Hand-over after the visit to a builder of Ethernet switches. Their switches carry rows of SFP cages, and their customers want ordinary copper cable in some of them. They need a copper SFP transceiver: a module that turns a cage into one RJ45 port for 10/100/1000 Mbit/s over 100 m of Category 5. Volume is 200,000 a year. It is a mid-priced product: buyers compare prices, but a dead port costs them more.

Given by the cage (SFP):
- Tail 13.3 to 13.7 mm wide, 8.4 to 8.65 high, 47.5 from stop to rear end. The last 10.4 is open underneath, 11.9 wide.
- Card edge 9.2 x 1.0, 20 pads at 0.8, its underside 2.25 above the tail's, its end 3.2 inside the rear.
- Latch post 2.65 wide, 2.6 long, 0.65 proud, holding face 45.0 ±0.2 from the rear. It must hold 90 N, and release while the cage pushes out with 22 N.
- Shell grounded at the cage's mouth, on top and both sides, by contacts 0.44 to 1.08 proud when free.
- Cages stand 14.25 apart.

Given by the plug (IEC 60603-7): opening 11.9 x 6.8, tab upward, catch 2.4 behind the face, contacts 1.02 apart pressing with at least 0.98 N. Plugs go in with up to 20 N. Cables get tugged up, down or sideways with 40 N at the jack.

In use:
- Swapped by hand with the switch running, no tools. Release with 10 N at most, then up to 30 N to draw it out.
- Outside the cage: 25 mm long at most when latched, 16 high even while being released. 30 g at most.
- 3.3 V, 1.05 W (318 mA) at most; inrush no more than 30 mA above that drawn steadily.
- Cable side isolated for 1500 V. Case 0 to 70 °C, dry indoor rooms, air from the switch only.

We have moulding, stamping, board assembly and test in house, and regular suppliers for castings, machining, sintered and sheet metal, springs, plating, circuit boards, rubber, print and fasteners.

# The design

Sizes are in mm. Lengths (x) count from the module's rear end, heights (z) from the underside of the nose, widths (y) from the middle.

**What pulls, pushes and bends it**

1. The cage fixes the tail, so my freedom lies in the nose and the inside. The load cases are 90 N on the latch post, 30 N to draw the module out, 40 N across the jack and 20 N of plug push. I add a 7 N finger pinch on the handle.

**Fitting a jack between neighbours 14.25 apart**

2. The shell itself forms the jack. A boxed jack with 0.8 plastic walls inside 0.75 metal walls would be 11.9 + 1.6 + 1.5 = 15.0 wide, more than the pitch. Instead, a plastic insert makes only the jack's floor and the comb that stops the plug, and the shell makes its sides and roof. The module stays 13.55 wide.

3. The plug's tab points up, so its blades face down and the contact springs go beneath it. From the bottom, the nose holds the latch lever, the insert's belly from 1.6, the contacts, the plug from 4.6 to 11.4, its tab, and a 0.7 roof up to 13.6.

4. Each contact runs forward from the board, turns back under the plug and rises to meet it. This puts the spring's length under the plug and not behind it. Phosphor bronze, 0.4 thick, is gold plated where it mates. I estimate 1.0 to 1.3 N at 520 MPa at most, still to be tested.

**One frame for cage, jack, latch and handle**

5. The body is a zinc die casting: an open trough with the complete nose in one piece. Folded sheet would need added pieces for the board ledges, latch bearings and hinge stubs. Two cast halves would put a joint through the jack, where the plug levers. Aluminium would be lighter, but 30 g leaves room for zinc, and hot-chamber zinc fills these thin walls readily.

6. A flat cast lid, 1.0 thick, closes the trough. Its tongue hooks under a bridge at the rear, two ears drop into notches in the walls, and one screw from below clamps lid, board and body.

7. The side windows for the grounding fingers cut the walls down to z = 5.6, so the trough bends there first. Ledges widened inward to y = 2.4 bring that section to about 7.3 mm³. Taking no help from the cage's mouth, 40 N x 30.1 to the window's rear edge / 7.3 = 165 MPa, against about 220 MPa yield.

**A latch that a pull drives further in**

8. The post sits on a zinc rocker that turns at x = 56.0, z = 1.5. A sprung steel strip carrying the post would be simpler, but the pull acts below the strip and bends it upward, out of the tongue. The rocker's pivot lies below the whole holding face, which starts at z = 1.95. A pull therefore turns the post outward: 90 N x 0.775 = 70 N·mm, which the toe carries as 6 N against the closed handle.

9. The rocker is weakest just ahead of the post, where it is 5.6 x 0.8. The 90 N acts 0.725 below the middle of that section: 20 MPa of tension plus 109 MPa of bending gives 129 MPa.

10. A 0.3 stainless 301 plate closes the trunnion slots, and its leaf lifts the toe. One piece does both jobs. The leaf bends 1.3 at a length of 12: 3 x 190,000 x 0.3 x 1.3 / (2 x 12²) = 770 MPa, which hard 301 bears.

**A handle that leaves the plug's tab free**

11. A loop over the nose would cover the place where a thumb presses the tab. I use a bail with two side arms, a finger ear on each and no top bar. It swings forward by 90 degrees. Its cam pushes the toe down by 1.9 - 0.7 = 1.2, and the post rises 11 x sin 6° = 1.15, or 0.5 inside the tail.

12. The arms are 0.7 thick to stay flush with the shell. A 7 N pinch, 8 above the stiff knuckle, puts 56 N·mm on a 3.0 x 0.7 section: 230 MPa, where zinc would stay bent. The bail is hardened 420 stainless.

13. The hinge needs no pin. Keyholes pass two flatted stubs only with the bail upright, and there a tooth in the rocker's toe keeps it on. Open, the slots lie across the flats, so a pull can't draw it off.

**Ground, heat and 1500 V**

14. A clip of 0.12 stainless 301 stands under the lid. It has two fingers on top and one at each side.

15. The 0.6 W Ethernet chip heats the lid through a silicone pad: 0.6 x 0.0017 / (3 x 42 x 10⁻⁶) = 8 K. The switch's air cools the cage.

16. The insert reaches 2.0 behind the contact tails and keeps 0.44 of plastic between the contact bows and the rocker.

**Making 200,000 a year**

- Body: hot-chamber casting, with one slide for the jack and one for each side; tapped, nickel plated. The trough opens upward and the jack widens forward, with 0.5 degrees of draft.
- Lid and rocker: zinc castings, nickel plated. The rocker's mould parts through the trunnions; the lid's boss is tapped.
- Bail: metal injection moulding, since keyholes, cam and nubs would cost much machining; hardened, then gold over nickel.
- Clip, spring, contacts: strip, stamped and formed. The spring's bends have inner radii of four thicknesses.
- Insert: injection-moulded PA6 V0.
- Board: FR4, six layers, hard gold on the card edge.
- Label (polyester) and pad: die-cut.
- Bought: Ethernet chip, magnetics module, one M1.6 x 5 and two M1.6 x 3 low-head screws with locking patch.

**Assembly, with the board entering through the jack**

1. Press eight contacts into the insert.
2. Solder chip and magnetics to the board. Add the insert in a last pass with tin-bismuth paste, below 180 °C, because PA6 melts at about 220 °C.
3. Slide this unit in through the jack, 1.15 above its ledges, lower it, and push the insert back against the shell's step. On the way in it clears the 0.8 locating keys, and the magnetics pass about 0.2 under the drafted roof.
4. Push in the clip, with its side fingers in the windows.
5. Stick label and pad to the lid, hook it in, close it and drive the long screw from below.
6. Push the upright bail onto its stubs from the front.
7. Lay in the rocker, its window over the bail's tooth, then screw on the return spring.
8. Test with traffic.

**Check against the brief**

- Tail: met, 13.55 x 8.5, 47.5 to the stop; bay 10.4 x 11.9.
- Card edge: met, 9.2 x 1.0, at 2.25 and 3.2. The 20 pads follow in the artwork.
- Latch post: met, 2.65 x 2.6 x 0.65, face at 45.0.
- 90 N: not shown. 129 MPa is for a pull at mid-face; at the post's tip it is 20 + 158 = 178, against 220. The sharp corner at the post's root must be rounded, and the sum redone for 70 °C.
- Release against 22 N: to be tested. The free lift is 1.15, where 0.65 is needed.
- Grounding: met, fingers 0.64 proud on top and 0.68 at the sides.
- Pitch 14.25: met, 13.55, and 13.8 while the bail's arms spring past their detent.
- Length outside: met, 22.0 latched. Height: met, 13.6 latched and 14.4 with the toe down.
- Mass: met, about 23 g.
- Swap by hand without tools: met, the bail both frees the module and draws it out. Swap with the switch running: to be tested.
- Release at 10 N: to be tested; I estimate 5 N at the detent.
- 30 N pull: met. 15 N at an ear's inner edge gives about 270 MPa in the hardened arm, just below the ear; hardened 420 yields above 1,000.
- Jack opening: met at the face, 12.05 x 6.85; draft brings it to 11.9 x 6.78 where the plug stops, so the ceiling must rise 0.03 to keep 6.8, and the largest plugs are to be tested. Catch and pitch: met, 2.4 and 1.02.
- Contact force 0.98 N: to be tested, with little margin. The loss by relaxation at 70 °C must be worked out first; the beam may have to be wider.
- 20 N plug push: not shown. The insert's comb sees about 25 MPa when pushed at mid-height, but 50 at its top edge, about where moist PA6 yields. It must be thicker.
- 40 N tug: not shown. 165 against 220 MPa is for room temperature and leaves out the windows' sharp corners. These need a radius, and the section must be worked out, then tested, at 70 °C, where zinc is weaker.
- Supply: to be tested; 0.75 W / 3.3 V = 227 mA. Inrush: to be tested; it needs a soft start, which like the regulators, clock and identity memory is not modelled here.
- 1500 V, 0 to 70 °C, and gigabit over 100 m: to be tested.
- Price: not costed.

Trade-offs I accept, and points still open:
- The cable must come out before the bail can swing.
- The jack has no crosstalk compensation and no spring for a shielded plug. The first is open: if gigabit falls short, the board's tracks must add it.
- Nothing is sealed against dust or water.
- The low-temperature solder joints need ageing tests at 70 °C. Should they fail, the insert needs a plastic that bears ordinary solder.
- The Ethernet chip's pin numbers and start-up straps must be confirmed with its supplier.

design.py (build123d, millimetres) builds the pieces and their assembly, and ends with product, the parts list, where each made piece names the folder of its shop programs. Its other words: bodies: what moves as one, the first standing still; joins: how the copies of a body hold; joints: a tree, each at 0 in the pose drawn; holds_by: the pair that keeps a setting, or hand, or load; flexible: thin and springy; stops: copies that meet at the end of a range; followers: pushed along until they touch; order: each copy with the way it comes from, and how far; show: about six seconds of the product at work; stands: false if it is held, hung or bolted down; mounted: what a wall, door or bench holds; bends: pressed aside as the other moves; part_of: the larger machine; yearly: how many are made in a year; spec: the ratings, loads, sizes and flows of such a product; turn: leaves its place by turning; tools: tool points with their payload.

FILE: design.py
"""Copper SFP transceiver with an RJ45 jack. x runs from the rear end to the nose; the nose's underside is z = 0."""
from math import cos, radians, sin, tan

from build123d import *


# SFP module (INF-8074i, SFF-8432)
WIDTH, TAIL_H, STOP = 13.55, 8.5, 47.5
BAY_L, BAY_W = 10.4, 11.9  # open underneath for the host's connector
CARD_RISE, CARD_EDGE, CARD_W, CARD_T = 2.25, 3.2, 9.2, 1.0
LATCH_X, POST_L, POST_W, POST_H = 45.0, 2.6, 2.65, 0.65
TOP_FINGER_Y, SIDE_FINGER_DROP = 2.3, 4.2

# RJ45 jack (IEC 60603-7)
JACK_W, JACK_H, TAB_W, TAB_NECK, CATCH = 11.9, 6.8, 6.3, 4.06, 2.4
PLUG_ROOM, PITCH = 6.1, 1.02

# Body
HALF, EDGE_R, CORNER_R, ROOT_R, DRAFT = WIDTH / 2, 0.25, 0.2, 0.4, 0.5
PLAY, RUN, ROOM = 0.05, 0.1, 0.15  # a side: in a seat, in a bearing, round a piece that only passes
UNDER, NOSE_TOP, FACE = 2.6, 13.6, 65.3
TOP = UNDER + TAIL_H
REAR_LEAN, REAR_CHAMFER = 0.45, (3.8, 1.7)
CHIN, BROW_LEAN, BROW_BEVEL = 1.2, 0.15, (0.9, 3.5)
BRIDGE_L, BRIDGE_TOP, BRIDGE_T = 1.2, 9.5, 0.65
SEAM, NOTCH_L, ROOF_T = 46.0, 5.0, 0.7
WINDOW_X, WINDOW_L, SILL = 38.4, 6.4, 5.6
REBATE_W, REBATE_DEEP, REBATE_R = 0.5, 0.1, 0.8
GUIDE_L, GUIDE_H, GUIDE_Y = 1.9, 1.2, 5.95
TROUGH_Y, LEDGE_Y, FLOOR = 5.8, 5.0, 3.6
KEY_X, KEY_R, KEY_H = 12.2, 0.7, 0.8  # half-round keys that locate the board
BRACE_X, BRACE_Y = (34.4, 42.0), 2.4  # wide ledges stiffen the floor where the windows cut the walls
JACK_FLOOR, SEAT_X, WELL_X, WELL_Y, WELL_Z = 4.6, 56.2, 57.5, 4.6, 1.45
LEDGE = UNDER + CARD_RISE
BOARD_TOP = LEDGE + CARD_T
PLUG_STOP = FACE - CATCH - PLUG_ROOM
CEILING = JACK_FLOOR + JACK_H + PLAY
TAPER = tan(radians(DRAFT))
KEYS = [(KEY_X, side * (TROUGH_Y - 0.1)) for side in (-1, 1)]

# Lid and label
LID_T, LID_R, KNEE, KNEE_R, SLOPE, HEEL_R = 1.0, 0.2, 5.1, 2, 24, 0.5
EAR_BOTTOM, EAR_FLARE, EAR_T = 7.8, 1.1, 0.9
SLOT_X, SLOT_L, SLOT_W = 38.5, 6.4, 2.1
RECESS_X, RECESS = 18.2, (24, 10.8, 0.3)
LABEL, LABEL_R = (23.6, 10.2, 0.1), 0.5
TONGUE_L, TONGUE_Z = 0.7, 8.05
SCREW_X, BOSS_D, SCREW_SEAT = 32.3, 3.2, 3.8
POST_X, LID_POST = 14.6, (1.6, 0.6)  # posts that hold the board on its ledges
LID_UNDER = TOP - LID_T
RISE = tan(radians(SLOPE))

# Bail: it turns on two flatted stubs. Its keyholes pass them only when it is shut, and there a tooth in the rocker's toe keeps it on.
HINGE_X, HINGE_Z, LUG_R, LUG_Y, SWING = 67.6, 2.1, 0.7, 5.4, 90
ARM_T, ARM_H, ARM_FOOT, ARM_HEAD = 0.7, 11.2, (-2.2, 0.9), (-1.7, 0.5)
GRIP_X, GRIP_Y = (0.4, 1.6), 3.7
KNUCKLE_R, KNUCKLE_Y, BAR_R = 1.7, 3.7, 0.7
CAM_L, CAM_T, CAM_W, CAM_R = 1.9, 0.9, 2.8, 0.4
NUB_X, NUB_R, NUB_H = -1.2, 0.6, 0.25  # detent: a nub on each arm clicks into a notch in its guide, at about 5 N
STUB_R, STUB_FLATS, STUB_BACK, STUB_L, WEB_X, WEB_TOP = 1.0, 1.2, 0.8, 0.7, -1.4, 2.3
TOOTH_L, TOOTH_W = 1.5, 1.0
LUG_TOP, CHEEK, GRIP_Z = HINGE_Z + LUG_R, LUG_Y - RUN, CEILING - HINGE_Z
NUB_Y = HALF - ARM_T - NUB_H + NUB_R

# Latch rocker and its return spring
PIVOT_X, PIVOT_Z, PIVOT_R, PIVOT_L = 56.0, 1.5, 0.7, 0.9
ROCK, ROCK_STOP = 6.0, 6.8  # degrees: turned by the cam; at its stop
ROCKER_W, BEAM_T, CRANK_X, TAIL_T = 5.6, 1.3, 48.0, (0.5, 0.8, 1.1)
TOE_X, TOE_T, TOE_SLOPE, KEEL_X, KEEL_Z = 68.9, 0.9, (57.0, 62.0), (52.2, 55.0, 64.0), 0.1
RAMP_L, POST_TIP = 1.7, 0.8
SPRING_T, SPRING_X, SPRING_W, SPRING_R, SPRING_SCREW = 0.3, (49.4, 57.2), 11.8, 0.6, (54.0, 4.5)
LEAF_W, LEAF_ROOT, LEAF_PRELOAD, LEAF_SEAT, GROOVE_X = 3.0, 51.3, 3, 0.7, (59.0, 63.0, 64.2)
LEAF = [0.5, (-12, 4 * SPRING_T), 1.0, (13, 4 * SPRING_T), 10.1]
SPRING_TOP, BEAM_TOP, POCKET_Y = PIVOT_Z - PIVOT_R, PIVOT_Z + PIVOT_R, ROCKER_W / 2 + ROOM
SPRING_SCREWS = [(SPRING_SCREW[0], side * SPRING_SCREW[1]) for side in (-1, 1)]
# End and roof of each step of the rocker's pocket; the last step's edge stops the rocker short of the board
POCKET = [(FACE + 1, BEAM_TOP + ROOM), (PIVOT_X - PIVOT_R, 2.8), (51.1, FLOOR + 0.5)]

# EMI clip: a run is a straight's length, or a bend's angle and inner radius
CLIP_T, CLIP_R, CLIP_FOLD_R, CLIP_X, CLIP_Y = 0.12, 0.5, 0.75, (42.2, 45.0), 5.78
TOP_FINGER_W, TOP_FINGER = 1.8, [0.65, (50, CLIP_R), 0.45, (-100, 3.0), 0.6]
SIDE_FINGER_W, SIDE_FINGER = 1.6, [0.65, (65, CLIP_R), 0.45, (-33, CLIP_R), 0.2, (-70, 3.9), 0.3]
CLIP_LEG = [CLIP_Y - CLIP_T - CLIP_FOLD_R, (-90, CLIP_FOLD_R), LID_UNDER - CLIP_T - CLIP_FOLD_R - LEDGE]
CLIP_SPLAY = 3  # degrees: the free legs stand open, and press on the trough's walls

# Jack insert and contacts
INSERT_W, SHELF_X, SHELF_Z, COMB_L, COMB_TOP = 11.7, 49.9, 3.7, 1.0, 7.3  # the shelf keeps the tails 2 from the shell, for 1500 V
PEG_X, PEG_Y, PEG_D, LEAD_IN, TAIL_ROOM, HOLLOW_X = 53.6, 4.7, 1.0, 0.3, (50.6, 52.7), (57.9, 61.2)
CONTACT_T, CONTACT_W, CONTACT_X, CONTACT_R, TAIL_L, DIP = 0.4, 0.48, 51.9, 0.8, 3.6, 20
BARB_X, BARB_W, BOW_W = (1.0, 3.3), 0.7, 0.7  # shoulders that bite into the slot's walls; the bow is widened where it is bent hardest
CONTACT_ROOT = [TAIL_L, (-DIP, CONTACT_R), 6.0]
CONTACT_BOW = [0.7, (DIP, CONTACT_R), 0.9, (175, CONTACT_R), 1.4]
CONTACT_TIP = [0.9, (-21, 1.0), 4.9]  # a plug bends it 0.95 to 1.3 down, at 1.0 to 1.3 N and 520 MPa at most
COMB_X = PLUG_STOP - COMB_L
CONTACT_YS = [(3.5 - i) * PITCH for i in range(8)]

# Board and what it carries
BOARD_W, BOARD_SHOULDER, BOARD_WAIST, BOARD_END, BEVEL, BEVEL_L = 11.4, 10.0, 10.8, 55.2, 30, 0.4
LIFT = 1.15  # the board goes in through the jack this far over its ledges
PHY_X, PHY = 24.0, (7, 7, 0.9)
MAGNETICS_X, MAGNETICS = 40.0, (8, 10, 3)  # wound and potted to this outline by its supplier
PAD, PAD_R, PAD_SQUEEZE = (6.5, 6.5, 2), 0.5, 0.3
PAD_Z = BOARD_TOP + PHY[2] - PAD_SQUEEZE

# M1.6 low-head precision screws (JCIS 10-70)
THREAD, THREAD_PITCH, TAP_DRILL, CLEAR_D, HEAD_D, HEAD_H = 1.6, 0.35, 1.25, 1.8, 2.4, 0.5
LID_SCREW_L, LATCH_SCREW_L, TAP_DEPTH, DRILL_DEPTH = 5, 3, 3.5, 4.05
BOARD_HOLES = [(SCREW_X, 0, CLEAR_D), *[(PEG_X, side * PEG_Y, PEG_D + 2 * PLAY) for side in (-1, 1)]]

ON_FLOOR = (Align.CENTER, Align.CENTER, Align.MIN)


def span(x0, x1, y0, y1, mode=Mode.ADD):
    """A rectangle between four edges."""
    with Locations(((x0 + x1) / 2, (y0 + y1) / 2)):
        return Rectangle(abs(x1 - x0), abs(y1 - y0), mode=mode)


def across(y):
    """The plane of a side view, at y; it faces -y."""
    return Plane.XZ.offset(-y)


def path(start, heading, runs, thick):
    """The middle line of a bent strip."""
    with BuildLine() as line:
        at, way = Vector(start), Vector(1, 0).rotate(Axis.Z, heading)
        for run in runs:
            leg = JernArc(at, way, run[1] + thick / 2, run[0]) if isinstance(run, tuple) else Line(at, at + way * run)
            at, way = leg @ 1, leg % 1
    return line.wire()


def lid_slope(x):
    """Height of the lid's sloping underside."""
    return LID_UNDER - (KNEE + LID_T * tan(radians(SLOPE / 2)) - x) * RISE


def lid_outline(gap, top):
    """Side view of the lid; with a gap, of its seat in the body."""
    rear, front = BRIDGE_L + 2 * PLAY - gap, SEAM - 2 * PLAY + gap
    knee = KNEE + LID_T * tan(radians(SLOPE / 2))
    with BuildSketch() as outline:
        Polygon((rear, lid_slope(rear)), (knee, LID_UNDER), (front, LID_UNDER), (front, TOP + top), (KNEE, TOP + top),
                (rear, TOP + top - (KNEE - rear) * RISE), align=None)
        fillet(outline.vertices().sort_by(Axis.Y)[0], HEEL_R - gap)
    return outline.sketch


def ear_outline(gap):
    with BuildSketch() as outline:
        low, high = WINDOW_L / 2 - gap, WINDOW_L / 2 + EAR_FLARE - gap
        Polygon((WINDOW_X - low, EAR_BOTTOM), (WINDOW_X + low, EAR_BOTTOM), (WINDOW_X + high, LID_UNDER), (WINDOW_X - high, LID_UNDER), align=None)
    return outline.sketch


def lid_seat():
    """What the lid and the side fingers take out of the body's walls."""
    with BuildPart() as seat:
        with BuildSketch(Plane.XZ):
            add([lid_outline(2 * PLAY, 2), ear_outline(0)])
            span(WINDOW_X - WINDOW_L / 2, WINDOW_X + WINDOW_L / 2, SILL, EAR_BOTTOM)
        extrude(amount=HALF, both=True)
    return seat.part


def connector_bay():
    """Room for the host's SFP connector."""
    with BuildPart() as bay:
        with BuildSketch(Plane.XY.offset(LID_UNDER)):
            span(-1, BAY_L, -BAY_W / 2, BAY_W / 2)
        extrude(amount=-TAIL_H, taper=-DRAFT)
        with BuildSketch(Plane.XZ):  # the bridge stays, with a sloping underside
            low = BRIDGE_TOP - BRIDGE_T
            Polygon((-2, low - (BRIDGE_L + 2) * RISE), (BRIDGE_L, low), (BRIDGE_L, TOP), (-2, TOP), align=None)
        extrude(amount=HALF, both=True, mode=Mode.SUBTRACT)
    return bay.part


def trough():
    """The board's room, with a ledge along each wall."""
    with BuildPart() as room:
        with BuildSketch(Plane.YZ.offset(SEAM)) as section:
            brim = TROUGH_Y + (TOP - LEDGE) * TAPER
            Polygon((0, FLOOR), (LEDGE_Y - PLAY, FLOOR), (LEDGE_Y, LEDGE), (TROUGH_Y, LEDGE), (brim, TOP), (0, TOP), align=None)
            mirror(about=Plane.YZ)
            fillet(section.vertices().group_by(Axis.Y)[0], ROOT_R)
        extrude(amount=BAY_L - 1 - SEAM)
        with BuildSketch(Plane.XY.offset(LEDGE)):
            span(*BRACE_X, BRACE_Y, HALF)
            mirror(about=Plane.XZ)
        extrude(amount=FLOOR - LEDGE, taper=-2, mode=Mode.SUBTRACT)
    return room.part


def jack_room():
    """The RJ45 jack, the passage to the trough, the channel for the plug's tab, and a well for the contacts' bends."""
    mouth, low = JACK_W / 2 + (FACE - PLUG_STOP) * TAPER, FLOOR - (FACE - SEAM) * TAPER
    with BuildPart() as room:
        for half, z0, z1, end in [(mouth, LUG_TOP, CEILING, SEAT_X), (mouth, low, CEILING, STOP + 2), (mouth, low, TOP - ROOF_T, SEAM),
                                  (TAB_W / 2 + PLAY, JACK_FLOOR, NOSE_TOP - ROOF_T, STOP + 1.2), (WELL_Y, WELL_Z, JACK_FLOOR, WELL_X)]:
            with BuildSketch(Plane.YZ.offset(FACE)):
                span(-half, half, z0, z1)
            extrude(amount=end - FACE, taper=DRAFT)
    return room.part


def make_body():
    with BuildPart() as body:
        with BuildSketch(Plane.XZ) as side:
            Polygon((0, BRIDGE_TOP), (REAR_LEAN, UNDER + REAR_CHAMFER[1]), (REAR_CHAMFER[0], UNDER), (STOP, UNDER), (STOP + CHIN, 0),
                    (HINGE_X + LUG_R, 0), (HINGE_X + LUG_R, LUG_TOP), (FACE, LUG_TOP), (FACE, NOSE_TOP), (STOP + BROW_LEAN, NOSE_TOP),
                    (STOP, TOP), (KNEE, TOP), (BRIDGE_L + HEEL_R, BRIDGE_TOP), align=None)
            fillet(side.vertices().group_by(Axis.X)[-1], ROOT_R)
        extrude(amount=HALF, both=True)
        fillet([e for e in body.edges() if abs(e.center().Y) > HALF - PLAY], EDGE_R)
        with BuildSketch(Plane.XY.offset(TOP)):  # bevelled corners of the brow
            Polygon((STOP - BROW_BEVEL[0], HALF - 2 * BROW_BEVEL[1]), (STOP + BROW_BEVEL[0], HALF), (STOP - BROW_BEVEL[0], HALF), align=None)
            mirror(about=Plane.XZ)
        extrude(amount=3, dir=(BROW_LEAN, 0, NOSE_TOP - TOP), mode=Mode.SUBTRACT)
        for room in (lid_seat(), connector_bay(), trough(), jack_room()):
            add(room, mode=Mode.SUBTRACT)
        with BuildSketch(across(-HALF), across(HALF)) as rebate:  # a shallow rebate follows the lid's slope
            x0, x1 = BRIDGE_L - REBATE_W, 2 * KNEE
            Polygon((x0, lid_slope(x0) - REBATE_W), (x1, lid_slope(x1) - REBATE_W), (x0, lid_slope(x1)), align=None)
            fillet(rebate.vertices().sort_by(Axis.Y)[0], REBATE_R)
        extrude(amount=REBATE_DEEP, both=True, mode=Mode.SUBTRACT)
        with BuildSketch(Plane.XY.offset(NOSE_TOP)):  # notch for the plug's tab
            span(FACE - NOTCH_L, FACE - CATCH, -TAB_W / 2, TAB_W / 2)
            span(FACE - CATCH, FACE, -TAB_NECK / 2, TAB_NECK / 2)
        extrude(amount=-2 * ROOF_T, mode=Mode.SUBTRACT)
        with BuildSketch(Plane.YZ.offset(FACE)):  # guides between the bail's arms
            span(TAB_W / 2 + PLAY, GUIDE_Y, CEILING, CEILING + GUIDE_H)
            mirror(about=Plane.YZ)
        extrude(amount=GUIDE_L)
        with Locations((HINGE_X + NUB_X, NUB_Y, CEILING), (HINGE_X + NUB_X, -NUB_Y, CEILING)):  # notches of the detent
            Cylinder(NUB_R + PLAY, GUIDE_H, align=ON_FLOOR, mode=Mode.SUBTRACT)
        with BuildSketch():  # room between the hinge lugs
            span(FACE, HINGE_X + 1, -LUG_Y, LUG_Y)
        extrude(amount=LUG_TOP, mode=Mode.SUBTRACT)
        with BuildSketch(across(LUG_Y), across(STUB_L - LUG_Y)):  # hinge stubs
            with Locations((HINGE_X, HINGE_Z)):
                Circle(STUB_R)
            span(HINGE_X - STUB_BACK, HINGE_X + STUB_R, HINGE_Z - STUB_FLATS / 2, HINGE_Z + STUB_FLATS / 2, Mode.INTERSECT)
        extrude(amount=STUB_L)

        with Locations(*[(x, y, FLOOR) for x, y in KEYS]):  # keys and screw boss
            Cylinder(KEY_R, LEDGE + KEY_H - FLOOR, align=ON_FLOOR)
        with Locations((SCREW_X, 0, FLOOR)):
            Cone(BOSS_D / 2 + 0.5, BOSS_D / 2 + 0.2, LEDGE - FLOOR, align=ON_FLOOR)
        with Locations(Plane((SCREW_X, 0, UNDER), z_dir=(0, 0, -1))):
            CounterBoreHole(CLEAR_D / 2, HEAD_D / 2 + ROOM, SCREW_SEAT - UNDER, depth=CARD_RISE)
        for end, roof in POCKET:  # the rocker's pocket, its bearings and the spring's recess
            with BuildSketch():
                span(LATCH_X - POST_L - ROOM - PLAY, end, -POCKET_Y, POCKET_Y)
            extrude(amount=roof, taper=1, mode=Mode.SUBTRACT)
        with BuildSketch(Plane.XZ):
            with Locations((PIVOT_X, 0)):
                SlotCenterToCenter(2 * (PIVOT_Z + PLAY), 2 * (PIVOT_R + PLAY), rotation=90)
        extrude(amount=POCKET_Y + PIVOT_L, both=True, mode=Mode.SUBTRACT)
        with BuildSketch() as recess:
            span(SPRING_X[0] - ROOM, SPRING_X[1] + ROOM, -SPRING_W / 2 - ROOM, SPRING_W / 2 + ROOM)
            fillet(recess.vertices(), SPRING_R)
        extrude(amount=SPRING_TOP, mode=Mode.SUBTRACT)
        with Locations(*SPRING_SCREWS):
            Cylinder(THREAD / 2, FLOOR, align=ON_FLOOR, mode=Mode.SUBTRACT)
    return body.part


def make_lid():
    with BuildPart() as lid:
        with BuildSketch(Plane.XZ) as side:
            add([lid_outline(0, 0), ear_outline(2 * PLAY)])
            fillet(side.vertices().group_by(Axis.Y)[0], ROOT_R)
            fillet(side.vertices().group_by(Axis.Y)[-1].sort_by(Axis.X)[0], KNEE_R)
        extrude(amount=HALF, both=True)
        fillet([e for e in lid.edges() if abs(e.center().Y) > HALF - PLAY], LID_R)
        with BuildSketch(Plane.XY.offset(LID_UNDER)):  # only the two ears stay
            span(SCREW_X, SEAM, EAR_T - HALF, HALF - EAR_T)
        extrude(amount=EAR_BOTTOM - LID_UNDER, mode=Mode.SUBTRACT)
        with BuildSketch(Plane.XZ):  # tongue under the bridge
            tip, hook, root = BRIDGE_L - TONGUE_L, BRIDGE_TOP - BRIDGE_T - PLAY, BRIDGE_L + 2 * TONGUE_L
            Polygon((tip, TONGUE_Z), (root - 0.5, TONGUE_Z), (root, hook + 2 * TONGUE_L * RISE), (tip, hook - TONGUE_L * RISE), align=None)
        extrude(amount=BAY_W / 2 - 2 * PLAY, both=True)
        with BuildSketch(Plane.XY.offset(TOP)):
            with Locations((RECESS_X, 0)):
                RectangleRounded(*RECESS[:2], CORNER_R)
        extrude(amount=-RECESS[2], mode=Mode.SUBTRACT)
        with BuildSketch(Plane.XY.offset(TOP)):
            with Locations((SLOT_X, TOP_FINGER_Y), (SLOT_X, -TOP_FINGER_Y)):
                RectangleRounded(SLOT_L, SLOT_W, CORNER_R)
        extrude(amount=-LID_T, mode=Mode.SUBTRACT)
        with BuildSketch(Plane.XY.offset(BOARD_TOP)):  # screw boss and posts
            with Locations((SCREW_X, 0)):
                Circle(BOSS_D / 2)
            with Locations(*[(POST_X, side * (LEDGE_Y + LID_POST[1] / 2 + PLAY)) for side in (-1, 1)]):
                Rectangle(*LID_POST)
        extrude(amount=LID_UNDER - BOARD_TOP, taper=-1.5)
        with BuildSketch(Plane.XY.offset(PAD_Z + PAD[2])):  # pedestal over the PHY
            with Locations((PHY_X, 0)):
                RectangleRounded(*PAD[:2], PAD_R)
        extrude(amount=LID_UNDER - PAD_Z - PAD[2], taper=-10)
        fillet([e for e in lid.edges().filter_by_position(Axis.Z, LID_UNDER - PLAY, LID_UNDER + PLAY)
                if PHY_X - PAD[0] < e.center().X < SCREW_X + BOSS_D / 2 and abs(e.center().Y) < LEDGE_Y], ROOT_R)
        with Locations((SCREW_X, 0, BOARD_TOP)):
            Cylinder(THREAD / 2, TAP_DEPTH, align=ON_FLOOR, mode=Mode.SUBTRACT)
            Cylinder(TAP_DRILL / 2, DRILL_DEPTH, align=ON_FLOOR, mode=Mode.SUBTRACT)
    return lid.part

def make_bail():
    """Its origin lies on the hinge's axis."""
    with BuildPart() as bail:
        with BuildSketch(across(HALF)) as arm:
            Polygon((ARM_FOOT[0], LUG_R + RUN), (ARM_FOOT[1], LUG_R + RUN), (ARM_FOOT[1], KNUCKLE_R), (ARM_HEAD[1], GRIP_Z),
                    (ARM_HEAD[1], ARM_H), (ARM_HEAD[0], ARM_H), align=None)
            fillet(arm.vertices().sort_by(Axis.X)[:2], CORNER_R)
        extrude(amount=ARM_T)
        with BuildSketch(across(HALF)) as grip:
            span(*GRIP_X, GRIP_Z, ARM_H)
            fillet(grip.vertices().group_by(Axis.X)[-1], EDGE_R)
        extrude(amount=HALF - GRIP_Y)
        with BuildSketch(across(HALF)):  # a rib that stops the closed bail on its guide, as a pad
            span(FACE + GUIDE_L - HINGE_X, GRIP_X[0], GRIP_Z, GRIP_Z + GUIDE_H)
        extrude(amount=HALF - LUG_Y)
        with BuildSketch(Plane.XY.offset(GRIP_Z)):  # nub of the detent
            with Locations((NUB_X, NUB_Y)):
                Circle(NUB_R)
            span(ARM_FOOT[0], 0, 0, HALF - ARM_T, Mode.INTERSECT)
        extrude(amount=GUIDE_H)
        with BuildSketch(across(HALF - ARM_T)):  # knuckle; where it reaches over the lug, it stops the open bail
            Circle(KNUCKLE_R)
            span(WEB_X, ARM_FOOT[1], 0, WEB_TOP)
        extrude(amount=HALF - ARM_T - KNUCKLE_Y)
        with BuildSketch(across(HALF)):  # room for the lug
            span(-2 * KNUCKLE_R, 2 * KNUCKLE_R, -2 * KNUCKLE_R, LUG_R)
        extrude(amount=HALF - CHEEK, mode=Mode.SUBTRACT)
        with BuildSketch(across(HALF)):  # the keyhole's bore also notches the arm's foot
            Circle(STUB_R + RUN)
        extrude(amount=HALF - CHEEK + STUB_L, mode=Mode.SUBTRACT)
        with BuildSketch(across(CHEEK)):  # the keyhole's slot
            span(-KNUCKLE_R, 0, -STUB_FLATS / 2 - RUN, STUB_FLATS / 2 + RUN)
        extrude(amount=STUB_L, mode=Mode.SUBTRACT)
        mirror(about=Plane.XZ)
        Cylinder(BAR_R, 2 * KNUCKLE_Y, rotation=(90, 0, 0))
        with BuildSketch(Plane.XZ) as cam:
            span(0, CAM_L, -BAR_R, CAM_T - BAR_R)
            fillet(cam.vertices().group_by(Axis.X)[-1], CAM_R)
        extrude(amount=CAM_W / 2, both=True)
        with BuildSketch(Plane.XZ) as tooth:
            span(-BAR_R, 0, -TOOTH_L, 0)
            fillet(tooth.vertices().group_by(Axis.Y)[0], CORNER_R)
        extrude(amount=TOOTH_W / 2, both=True)
    return bail.part


def make_rocker():
    """A cranked lever with the latch post at its rear and a toe under the bail's cam."""
    tail, toe, under = LATCH_X - POST_L, HINGE_Z - BAR_R, BEAM_TOP - BEAM_T
    knee = CRANK_X + BEAM_T / 2
    with BuildPart() as rocker:
        with BuildSketch(Plane.XZ) as side:
            Polygon((tail, UNDER), (CRANK_X, UNDER), (CRANK_X + UNDER - under, under), (KEEL_X[0], under), (KEEL_X[1], KEEL_Z), (KEEL_X[2], KEEL_Z),
                    (TOE_X, toe - TOE_T), (TOE_X, toe), (TOE_SLOPE[1], toe), (TOE_SLOPE[0], BEAM_TOP), (knee + UNDER + TAIL_T[2] - BEAM_TOP, BEAM_TOP),
                    (knee, UNDER + TAIL_T[2]), (LATCH_X, UNDER + TAIL_T[1]), (tail, UNDER + TAIL_T[0]), align=None)
            fillet(side.vertices().group_by(Axis.X)[-1], CORNER_R)
        extrude(amount=ROCKER_W / 2, both=True)
        with BuildSketch(Plane.XZ):  # the leaf lies in a groove between two keels
            Polygon((KEEL_X[0], 0), (GROOVE_X[2], 0), (GROOVE_X[2], LEAF_SEAT), (GROOVE_X[1], LEAF_SEAT), (GROOVE_X[0], under), (KEEL_X[0], under), align=None)
        extrude(amount=LEAF_W / 2 + 2 * RUN, both=True, mode=Mode.SUBTRACT)
        with BuildSketch():  # window for the bail's tooth
            span(HINGE_X - TOOTH_L, HINGE_X + RUN, -TOOTH_W / 2 - 2 * RUN, TOOTH_W / 2 + 2 * RUN)
        extrude(amount=toe, mode=Mode.SUBTRACT)
        with BuildSketch(across(ROCKER_W / 2), across(-ROCKER_W / 2)):  # trunnions
            with Locations((PIVOT_X, PIVOT_Z)):
                Circle(PIVOT_R)
        extrude(amount=PIVOT_L, both=True)
        with BuildSketch(Plane.XZ):  # SFP latch post, with its ramp
            Polygon((tail, UNDER), (tail + RAMP_L, UNDER - POST_H), (LATCH_X, UNDER - POST_H), (LATCH_X, UNDER), align=None)
        extrude(amount=POST_W / 2, both=True)
        with BuildSketch(Plane.XY.offset(UNDER)):
            Polygon((tail, POST_TIP / 2), (tail + RAMP_L, POST_W / 2), (tail, POST_W / 2), align=None)
            mirror(about=Plane.XZ)
        extrude(amount=-POST_H, mode=Mode.SUBTRACT)
    return rocker.part


def spring_outline(tip):
    """The spring plate from above, with its leaf as far as x = tip."""
    with BuildSketch() as outline:
        span(*SPRING_X, -SPRING_W / 2, SPRING_W / 2)
        span(LEAF_ROOT, SPRING_X[1], -POCKET_Y, POCKET_Y, Mode.SUBTRACT)
        span(LEAF_ROOT, tip, -LEAF_W / 2, LEAF_W / 2)
        fillet([v for v in outline.vertices() if abs(v.Y) > SPRING_W / 2 - PLAY], SPRING_R)
        fillet([v for v in outline.vertices() if abs(v.X - LEAF_ROOT) < PLAY], ROOT_R)
    return outline.sketch


def make_return_spring():
    """It shuts the rocker's trunnions in, and its leaf lifts the rocker's toe."""
    with BuildPart() as spring:
        with BuildSketch():
            add(spring_outline(LEAF_ROOT + LEAF[0]))
            with Locations(*SPRING_SCREWS):
                Circle(CLEAR_D / 2, mode=Mode.SUBTRACT)
        extrude(amount=SPRING_T)
        with BuildSketch(Plane.XZ):
            trace(path((LEAF_ROOT, SPRING_T / 2), 0, LEAF, SPRING_T), SPRING_T)
        extrude(amount=LEAF_W / 2, both=True)
    return spring.part


def make_clip():
    """A saddle that stands on the ledges, under the lid. Its origin is the middle of the saddle's top rear edge."""
    with BuildPart() as clip:
        with BuildSketch(Plane.YZ):
            trace(path((0, -CLIP_T / 2), 0, CLIP_LEG, CLIP_T), CLIP_T)
        extrude(amount=CLIP_X[1] - CLIP_X[0])
        with BuildSketch(Plane((0, TOP_FINGER_Y, 0), x_dir=(-1, 0, 0), z_dir=(0, 1, 0))):
            trace(path((0, -CLIP_T / 2), 0, TOP_FINGER, CLIP_T), CLIP_T)
        extrude(amount=TOP_FINGER_W / 2, both=True)
        with BuildSketch(Plane((0, CLIP_Y, LID_T - SIDE_FINGER_DROP), x_dir=(-1, 0, 0), z_dir=(0, 0, -1))):
            trace(path((0, -CLIP_T / 2), 0, SIDE_FINGER, CLIP_T), CLIP_T)
        extrude(amount=SIDE_FINGER_W / 2, both=True)
        mirror(about=Plane.XZ)
    return clip.part


def make_contact():
    """A barbed solder tail, a leg that lies free in the insert, a bow, and a beam that rises into the jack."""
    start = (0, -CONTACT_T / 2)
    with BuildPart() as contact:
        with BuildSketch(Plane.XZ):
            trace(path(start, 0, CONTACT_ROOT + CONTACT_BOW + CONTACT_TIP, CONTACT_T), CONTACT_T)
        extrude(amount=CONTACT_W / 2, both=True)
        with BuildSketch(Plane.XZ):
            trace(path(path(start, 0, CONTACT_ROOT, CONTACT_T) @ 1, -DIP, CONTACT_BOW, CONTACT_T), CONTACT_T)
        extrude(amount=BOW_W / 2, both=True)
        with BuildSketch():
            span(*BARB_X, -BARB_W / 2, BARB_W / 2)
        extrude(amount=-CONTACT_T)
    return contact.part


def contact_room(x0, x1, rise=0):
    """Side view of the room over the contacts' bed, between x0 and x1."""
    line = path((CONTACT_X, LEDGE - CONTACT_T / 2), 0, CONTACT_ROOT + CONTACT_BOW, CONTACT_T).bounding_box()
    shelf, bed, front = LEDGE - CONTACT_T + rise, line.min.Y - CONTACT_T / 2 + rise, line.max.X + CONTACT_T / 2
    ramp = CONTACT_X + TAIL_L + CONTACT_R * tan(radians(DIP / 2))
    with BuildSketch() as room:
        Polygon((SHELF_X, shelf), (ramp, shelf), (ramp + (shelf - bed) / tan(radians(DIP)), bed), (front, bed),
                (front, COMB_TOP), (SHELF_X, COMB_TOP), align=None)
        span(x0, x1, 0, COMB_TOP, Mode.INTERSECT)
    return room.sketch


def make_insert():
    """The jack's floor: it lies on the body's seat, with eight slots, a comb that stops the plug, and pegs for the board."""
    seat, belly = SEAT_X + PLAY, WELL_Z + ROOM
    with BuildPart(mode=Mode.PRIVATE) as slot:
        with BuildSketch(Plane.XZ):
            add(contact_room(TAIL_ROOM[1], HOLLOW_X[1]))
        extrude(amount=PITCH, both=True)
        with BuildSketch(Plane.YZ):
            with Locations((0, belly)):
                Trapezoid(CONTACT_W + 2 * PLAY, COMB_TOP - belly, 90 + DRAFT, align=(Align.CENTER, Align.MIN))
        extrude(amount=FACE, mode=Mode.INTERSECT)
    with BuildPart() as insert:
        with BuildSketch(Plane.XZ):
            Polygon((SHELF_X, SHELF_Z), (seat, SHELF_Z), (seat, LUG_TOP + (FACE - seat) * TAPER), (FACE, LUG_TOP), (FACE, JACK_FLOOR - LEAD_IN),
                    (FACE - LEAD_IN, JACK_FLOOR), (seat, JACK_FLOOR), (seat, LEDGE), (SHELF_X, LEDGE), align=None)
        extrude(amount=INSERT_W / 2, both=True)
        with BuildSketch(Plane.XZ):  # belly under the contacts' bows
            Polygon((WELL_X + ROOM, BEAM_TOP + RUN), (TOE_SLOPE[1], belly), (FACE, belly), (FACE, SHELF_Z), (WELL_X + ROOM, SHELF_Z), align=None)
        extrude(amount=WELL_Y - ROOM, both=True)
        with BuildSketch(Plane.XY.offset(JACK_FLOOR)):
            span(COMB_X, PLUG_STOP, -INSERT_W / 2, INSERT_W / 2)
        extrude(amount=COMB_TOP - JACK_FLOOR, taper=1)
        with Locations(*[(0, y) for y in CONTACT_YS]):
            add(slot.part, mode=Mode.SUBTRACT)
        with BuildSketch(Plane.XZ):  # the walls between the slots are low where the beams move, and end before the tails and bows
            add([contact_room(*TAIL_ROOM), contact_room(*HOLLOW_X, CONTACT_T), contact_room(HOLLOW_X[1], FACE)])
        extrude(amount=CONTACT_YS[0] + BOW_W / 2 + PLAY, both=True, mode=Mode.SUBTRACT)
        with Locations((PEG_X, PEG_Y, LEDGE), (PEG_X, -PEG_Y, LEDGE)):
            Cylinder(PEG_D / 2, CARD_T, align=ON_FLOOR)
    return insert.part


def board_outline():
    with BuildSketch() as outline:
        span(BOARD_SHOULDER, BOARD_END, -BOARD_W / 2, BOARD_W / 2)
        span(CARD_EDGE, BOARD_SHOULDER, -CARD_W / 2, CARD_W / 2)
        fillet([v for v in outline.vertices() if v.X == BOARD_SHOULDER and abs(v.Y) < BOARD_W / 2 - PLAY], 0.5)
        with Locations(*KEYS):
            Circle(KEY_R + RUN, mode=Mode.SUBTRACT)
        with Locations(*[(sum(CLIP_X) / 2, side * (BOARD_WAIST / 2 + 0.5)) for side in (-1, 1)]):
            SlotCenterToCenter(CLIP_X[1] - CLIP_X[0], 1, mode=Mode.SUBTRACT)
    return outline.sketch


def make_board():
    """Bare board with the SFP card edge."""
    with BuildPart() as board:
        extrude(board_outline(), CARD_T)
        chamfer(board.edges().filter_by(Axis.Y).group_by(Axis.X)[0], BEVEL_L * tan(radians(BEVEL)), BEVEL_L,
                reference=board.faces().sort_by(Axis.X)[0])
        for x, y, d in BOARD_HOLES:
            with Locations((x, y, CARD_T)):
                Hole(d / 2)
    return board.part


def make_sheet(size, radius):
    with BuildPart() as sheet:
        with BuildSketch():
            RectangleRounded(*size[:2], radius)
        extrude(amount=size[2])
    return sheet.part


def make_label():
    return make_sheet(LABEL, LABEL_R)


def make_pad():
    return make_sheet(PAD, PAD_R)


def make_package(size):
    with BuildPart() as package:
        Box(*size, align=ON_FLOOR)
    return package.part


def make_screw(length):
    with BuildPart() as screw:
        Cylinder(HEAD_D / 2, HEAD_H, align=ON_FLOOR)
        fillet(screw.edges().sort_by(Axis.Z)[-1], 0.15)
        with BuildSketch():
            Circle(THREAD / 2)
        extrude(amount=-length)
        with BuildSketch(Plane.XY.offset(HEAD_H)):  # cross recess
            Rectangle(1.4, 0.35)
            Rectangle(0.35, 1.4)
        extrude(amount=-HEAD_H, mode=Mode.SUBTRACT)
    return screw.part


if __name__ == "__main__":
    contact, latch_screw = make_contact(), make_screw(LATCH_SCREW_L)
    assembly = Compound(children=[
        Location((0, 0, 0)) * make_body(),  # Body-1
        Location((0, 0, 0)) * make_lid(),  # Lid-1
        Location((RECESS_X, 0, TOP - RECESS[2])) * make_label(),  # Label-1
        Location((CLIP_X[0], 0, LID_UNDER)) * make_clip(),  # EMI spring clip-1
        Location((HINGE_X, 0, HINGE_Z)) * make_bail(),  # Bail-1
        Location((0, 0, 0)) * make_rocker(),  # Latch rocker-1
        Location((0, 0, SPRING_TOP - SPRING_T)) * make_return_spring(),  # Return spring-1
        Location((0, 0, LEDGE)) * make_board(),  # Board-1
        Location((PHY_X, 0, BOARD_TOP)) * make_package(PHY),  # PHY chip-1
        Location((MAGNETICS_X, 0, BOARD_TOP)) * make_package(MAGNETICS),  # Magnetics-1
        Location((PHY_X, 0, PAD_Z)) * make_pad(),  # Thermal pad-1
        Location((0, 0, 0)) * make_insert(),  # Jack insert-1
        *[Location((CONTACT_X, y, LEDGE)) * contact for y in CONTACT_YS],  # Jack contact
        Location((SCREW_X, 0, SCREW_SEAT), (180, 0, 0)) * make_screw(LID_SCREW_L),  # Lid screw-1
        *[Location((x, y, SPRING_TOP - SPRING_T), (180, 0, 0)) * latch_screw for x, y in SPRING_SCREWS],  # Latch screw
    ])

CONTACTS = [f"Jack contact-{i + 1}" for i in range(8)]


def screw(length):
    return {"bought": f"low-head cross-recess screw M1.6x{length} with locking patch", "material": "stainless steel 304", "finish": "stainless steel",
            "threads": [{"male": True, "d": THREAD, "pitch": THREAD_PITCH, "from": [0, 0, 0], "to": [0, 0, -length]}]}


product = {
    "name": "Copper RJ45 SFP transceiver",
    "yearly": 200000,
    "pieces": {
        "Body": {"folder": "body", "material": "zinc", "finish": "nickel"},
        "Lid": {"folder": "lid", "material": "zinc", "finish": "nickel"},
        "Label": {"folder": "label", "material": "PET", "finish": "white plastic"},
        "EMI spring clip": {"folder": "clip", "material": "stainless spring steel 301", "finish": "stainless steel", "flexible": True},
        "Bail": {"folder": "bail", "material": "stainless steel 420", "finish": "gold"},
        "Latch rocker": {"folder": "rocker", "material": "zinc", "finish": "nickel"},
        "Return spring": {"folder": "spring", "material": "stainless spring steel 301", "finish": "stainless steel", "flexible": True},
        "Board": {"folder": "board", "material": "FR4", "finish": "green plastic"},
        "Thermal pad": {"folder": "pad", "material": "silicone", "finish": "grey rubber"},  # ceramic-filled, 3 W/mK
        "Jack insert": {"folder": "insert", "material": "PA6 V0", "finish": "black plastic"},
        "Jack contact": {"folder": "contact", "material": "phosphor bronze", "finish": "gold", "flexible": True},
        "PHY chip": {"bought": "gigabit Ethernet PHY chip DP83869HM VQFN-48 0.6 W", "finish": "black plastic", "grams": 0.14},
        "Magnetics": {"bought": "1000BASE-T magnetics module, 4 transformers and chokes, 24 pads", "finish": "black plastic", "grams": 0.6},
        "Lid screw": screw(LID_SCREW_L),
        "Latch screw": screw(LATCH_SCREW_L),
    },
    "bodies": {"frame": ["Body-1"], "bail": ["Bail-1"], "rocker": ["Latch rocker-1"]},
    "joins": [["Label-1", "Lid-1", "glue"], ["Thermal pad-1", "Lid-1", "glue"],  # the pad sticks by its own tack
              ["PHY chip-1", "Board-1", "solder"], ["Magnetics-1", "Board-1", "solder"],
              *[[c, "Jack insert-1", "press"] for c in CONTACTS], *[[c, "Board-1", "solder"] for c in CONTACTS]],
    "joints": [{"name": "bail", "type": "hinge", "on": "frame", "moves": "bail", "at": [HINGE_X, 0, HINGE_Z], "axis": [0, 1, 0], "range": [0, SWING], "holds_by": ["Bail-1", "Body-1"]},
               {"name": "latch", "type": "hinge", "on": "frame", "moves": "rocker", "at": [PIVOT_X, 0, PIVOT_Z], "axis": [0, 1, 0], "range": [0, ROCK_STOP]}],
    "stops": [{"joint": "bail", "at": 0, "between": ["Bail-1", "Body-1"]}, {"joint": "bail", "at": SWING, "between": ["Bail-1", "Body-1"]},
              {"joint": "latch", "at": ROCK_STOP, "between": ["Latch rocker-1", "Body-1"]}],
    "followers": [{"joint": "latch", "between": ["Latch rocker-1", "Bail-1"], "toward": -1}],
    "bends": [["Return spring-1", "Latch rocker-1"]],
    "order": [
        {"put": ["Body-1"]},
        {"group": "jack", "steps": [{"put": ["Jack insert-1"]}, {"put": CONTACTS, "from": [0, 0, 1], "travel": 8}]},
        {"group": "card", "steps": [{"put": ["Board-1"]}, {"put": ["PHY chip-1", "Magnetics-1"], "from": [0, 0, 1], "travel": 5},
                                    {"put": ["@jack"], "from": [0, 0, -1], "travel": 8}]},
        {"put": ["@card"], "path": [[0, 0, LIFT], [70, 0, 0]]},
        {"put": ["EMI spring clip-1"], "from": [0, 0, 1], "travel": 12},
        {"group": "cover", "steps": [{"put": ["Lid-1"]}, {"put": ["Label-1"], "from": [0, 0, 1], "travel": 5},
                                     {"put": ["Thermal pad-1"], "from": [0, 0, -1], "travel": 8}]},
        {"put": ["@cover"], "turn": {"at": [BRIDGE_L, 0, BRIDGE_TOP - BRIDGE_T], "axis": [0, -1, 0], "angle": 7},
         "path": [[1.2 * cos(radians(SLOPE)), 0, 1.2 * sin(radians(SLOPE))], [0, 0, 12]]},
        {"put": ["Lid screw-1"], "from": [0, 0, -1], "travel": 10},
        {"put": ["Bail-1"], "from": [1, 0, 0], "travel": 8},
        {"put": ["Latch rocker-1"], "from": [0, 0, -1], "travel": 8},
        {"put": ["Return spring-1"], "from": [0, 0, -1], "travel": 5},
        {"put": ["Latch screw-1", "Latch screw-2"], "from": [0, 0, -1], "travel": 8},
    ],
    "show": [{"move": {"bail": SWING}, "seconds": 2.5}, {"move": {"bail": SWING}, "seconds": 1}, {"move": {"bail": 0}, "seconds": 2.5}],
    "stands": False, "mounted": ["Body-1"], "part_of": "network switch",
    "spec": {"mates": [["Body-1", "SFP module"], ["Body-1", "RJ45 jack"]],
             "swap": {"pull": [1, 0, 0], "grip": "Bail-1", "release": "bail", "tools": False},
             "volts": 3.3, "watts": 1.05,  # as rated; this circuit draws about 0.75
             "grams": 23, "size": [HINGE_X + CAM_L, None, NOSE_TOP],
             "work": [{"drive": "bail", "by": "finger", "out": "latch", "travel": ROCK}],
             "loads": [{"on": "Latch rocker-1", "newtons": 90, "way": [-1, 0, 0], "at": [LATCH_X, 0, UNDER - POST_H / 2]},
                       {"joint": "bail", "newtons": 30}]},
}
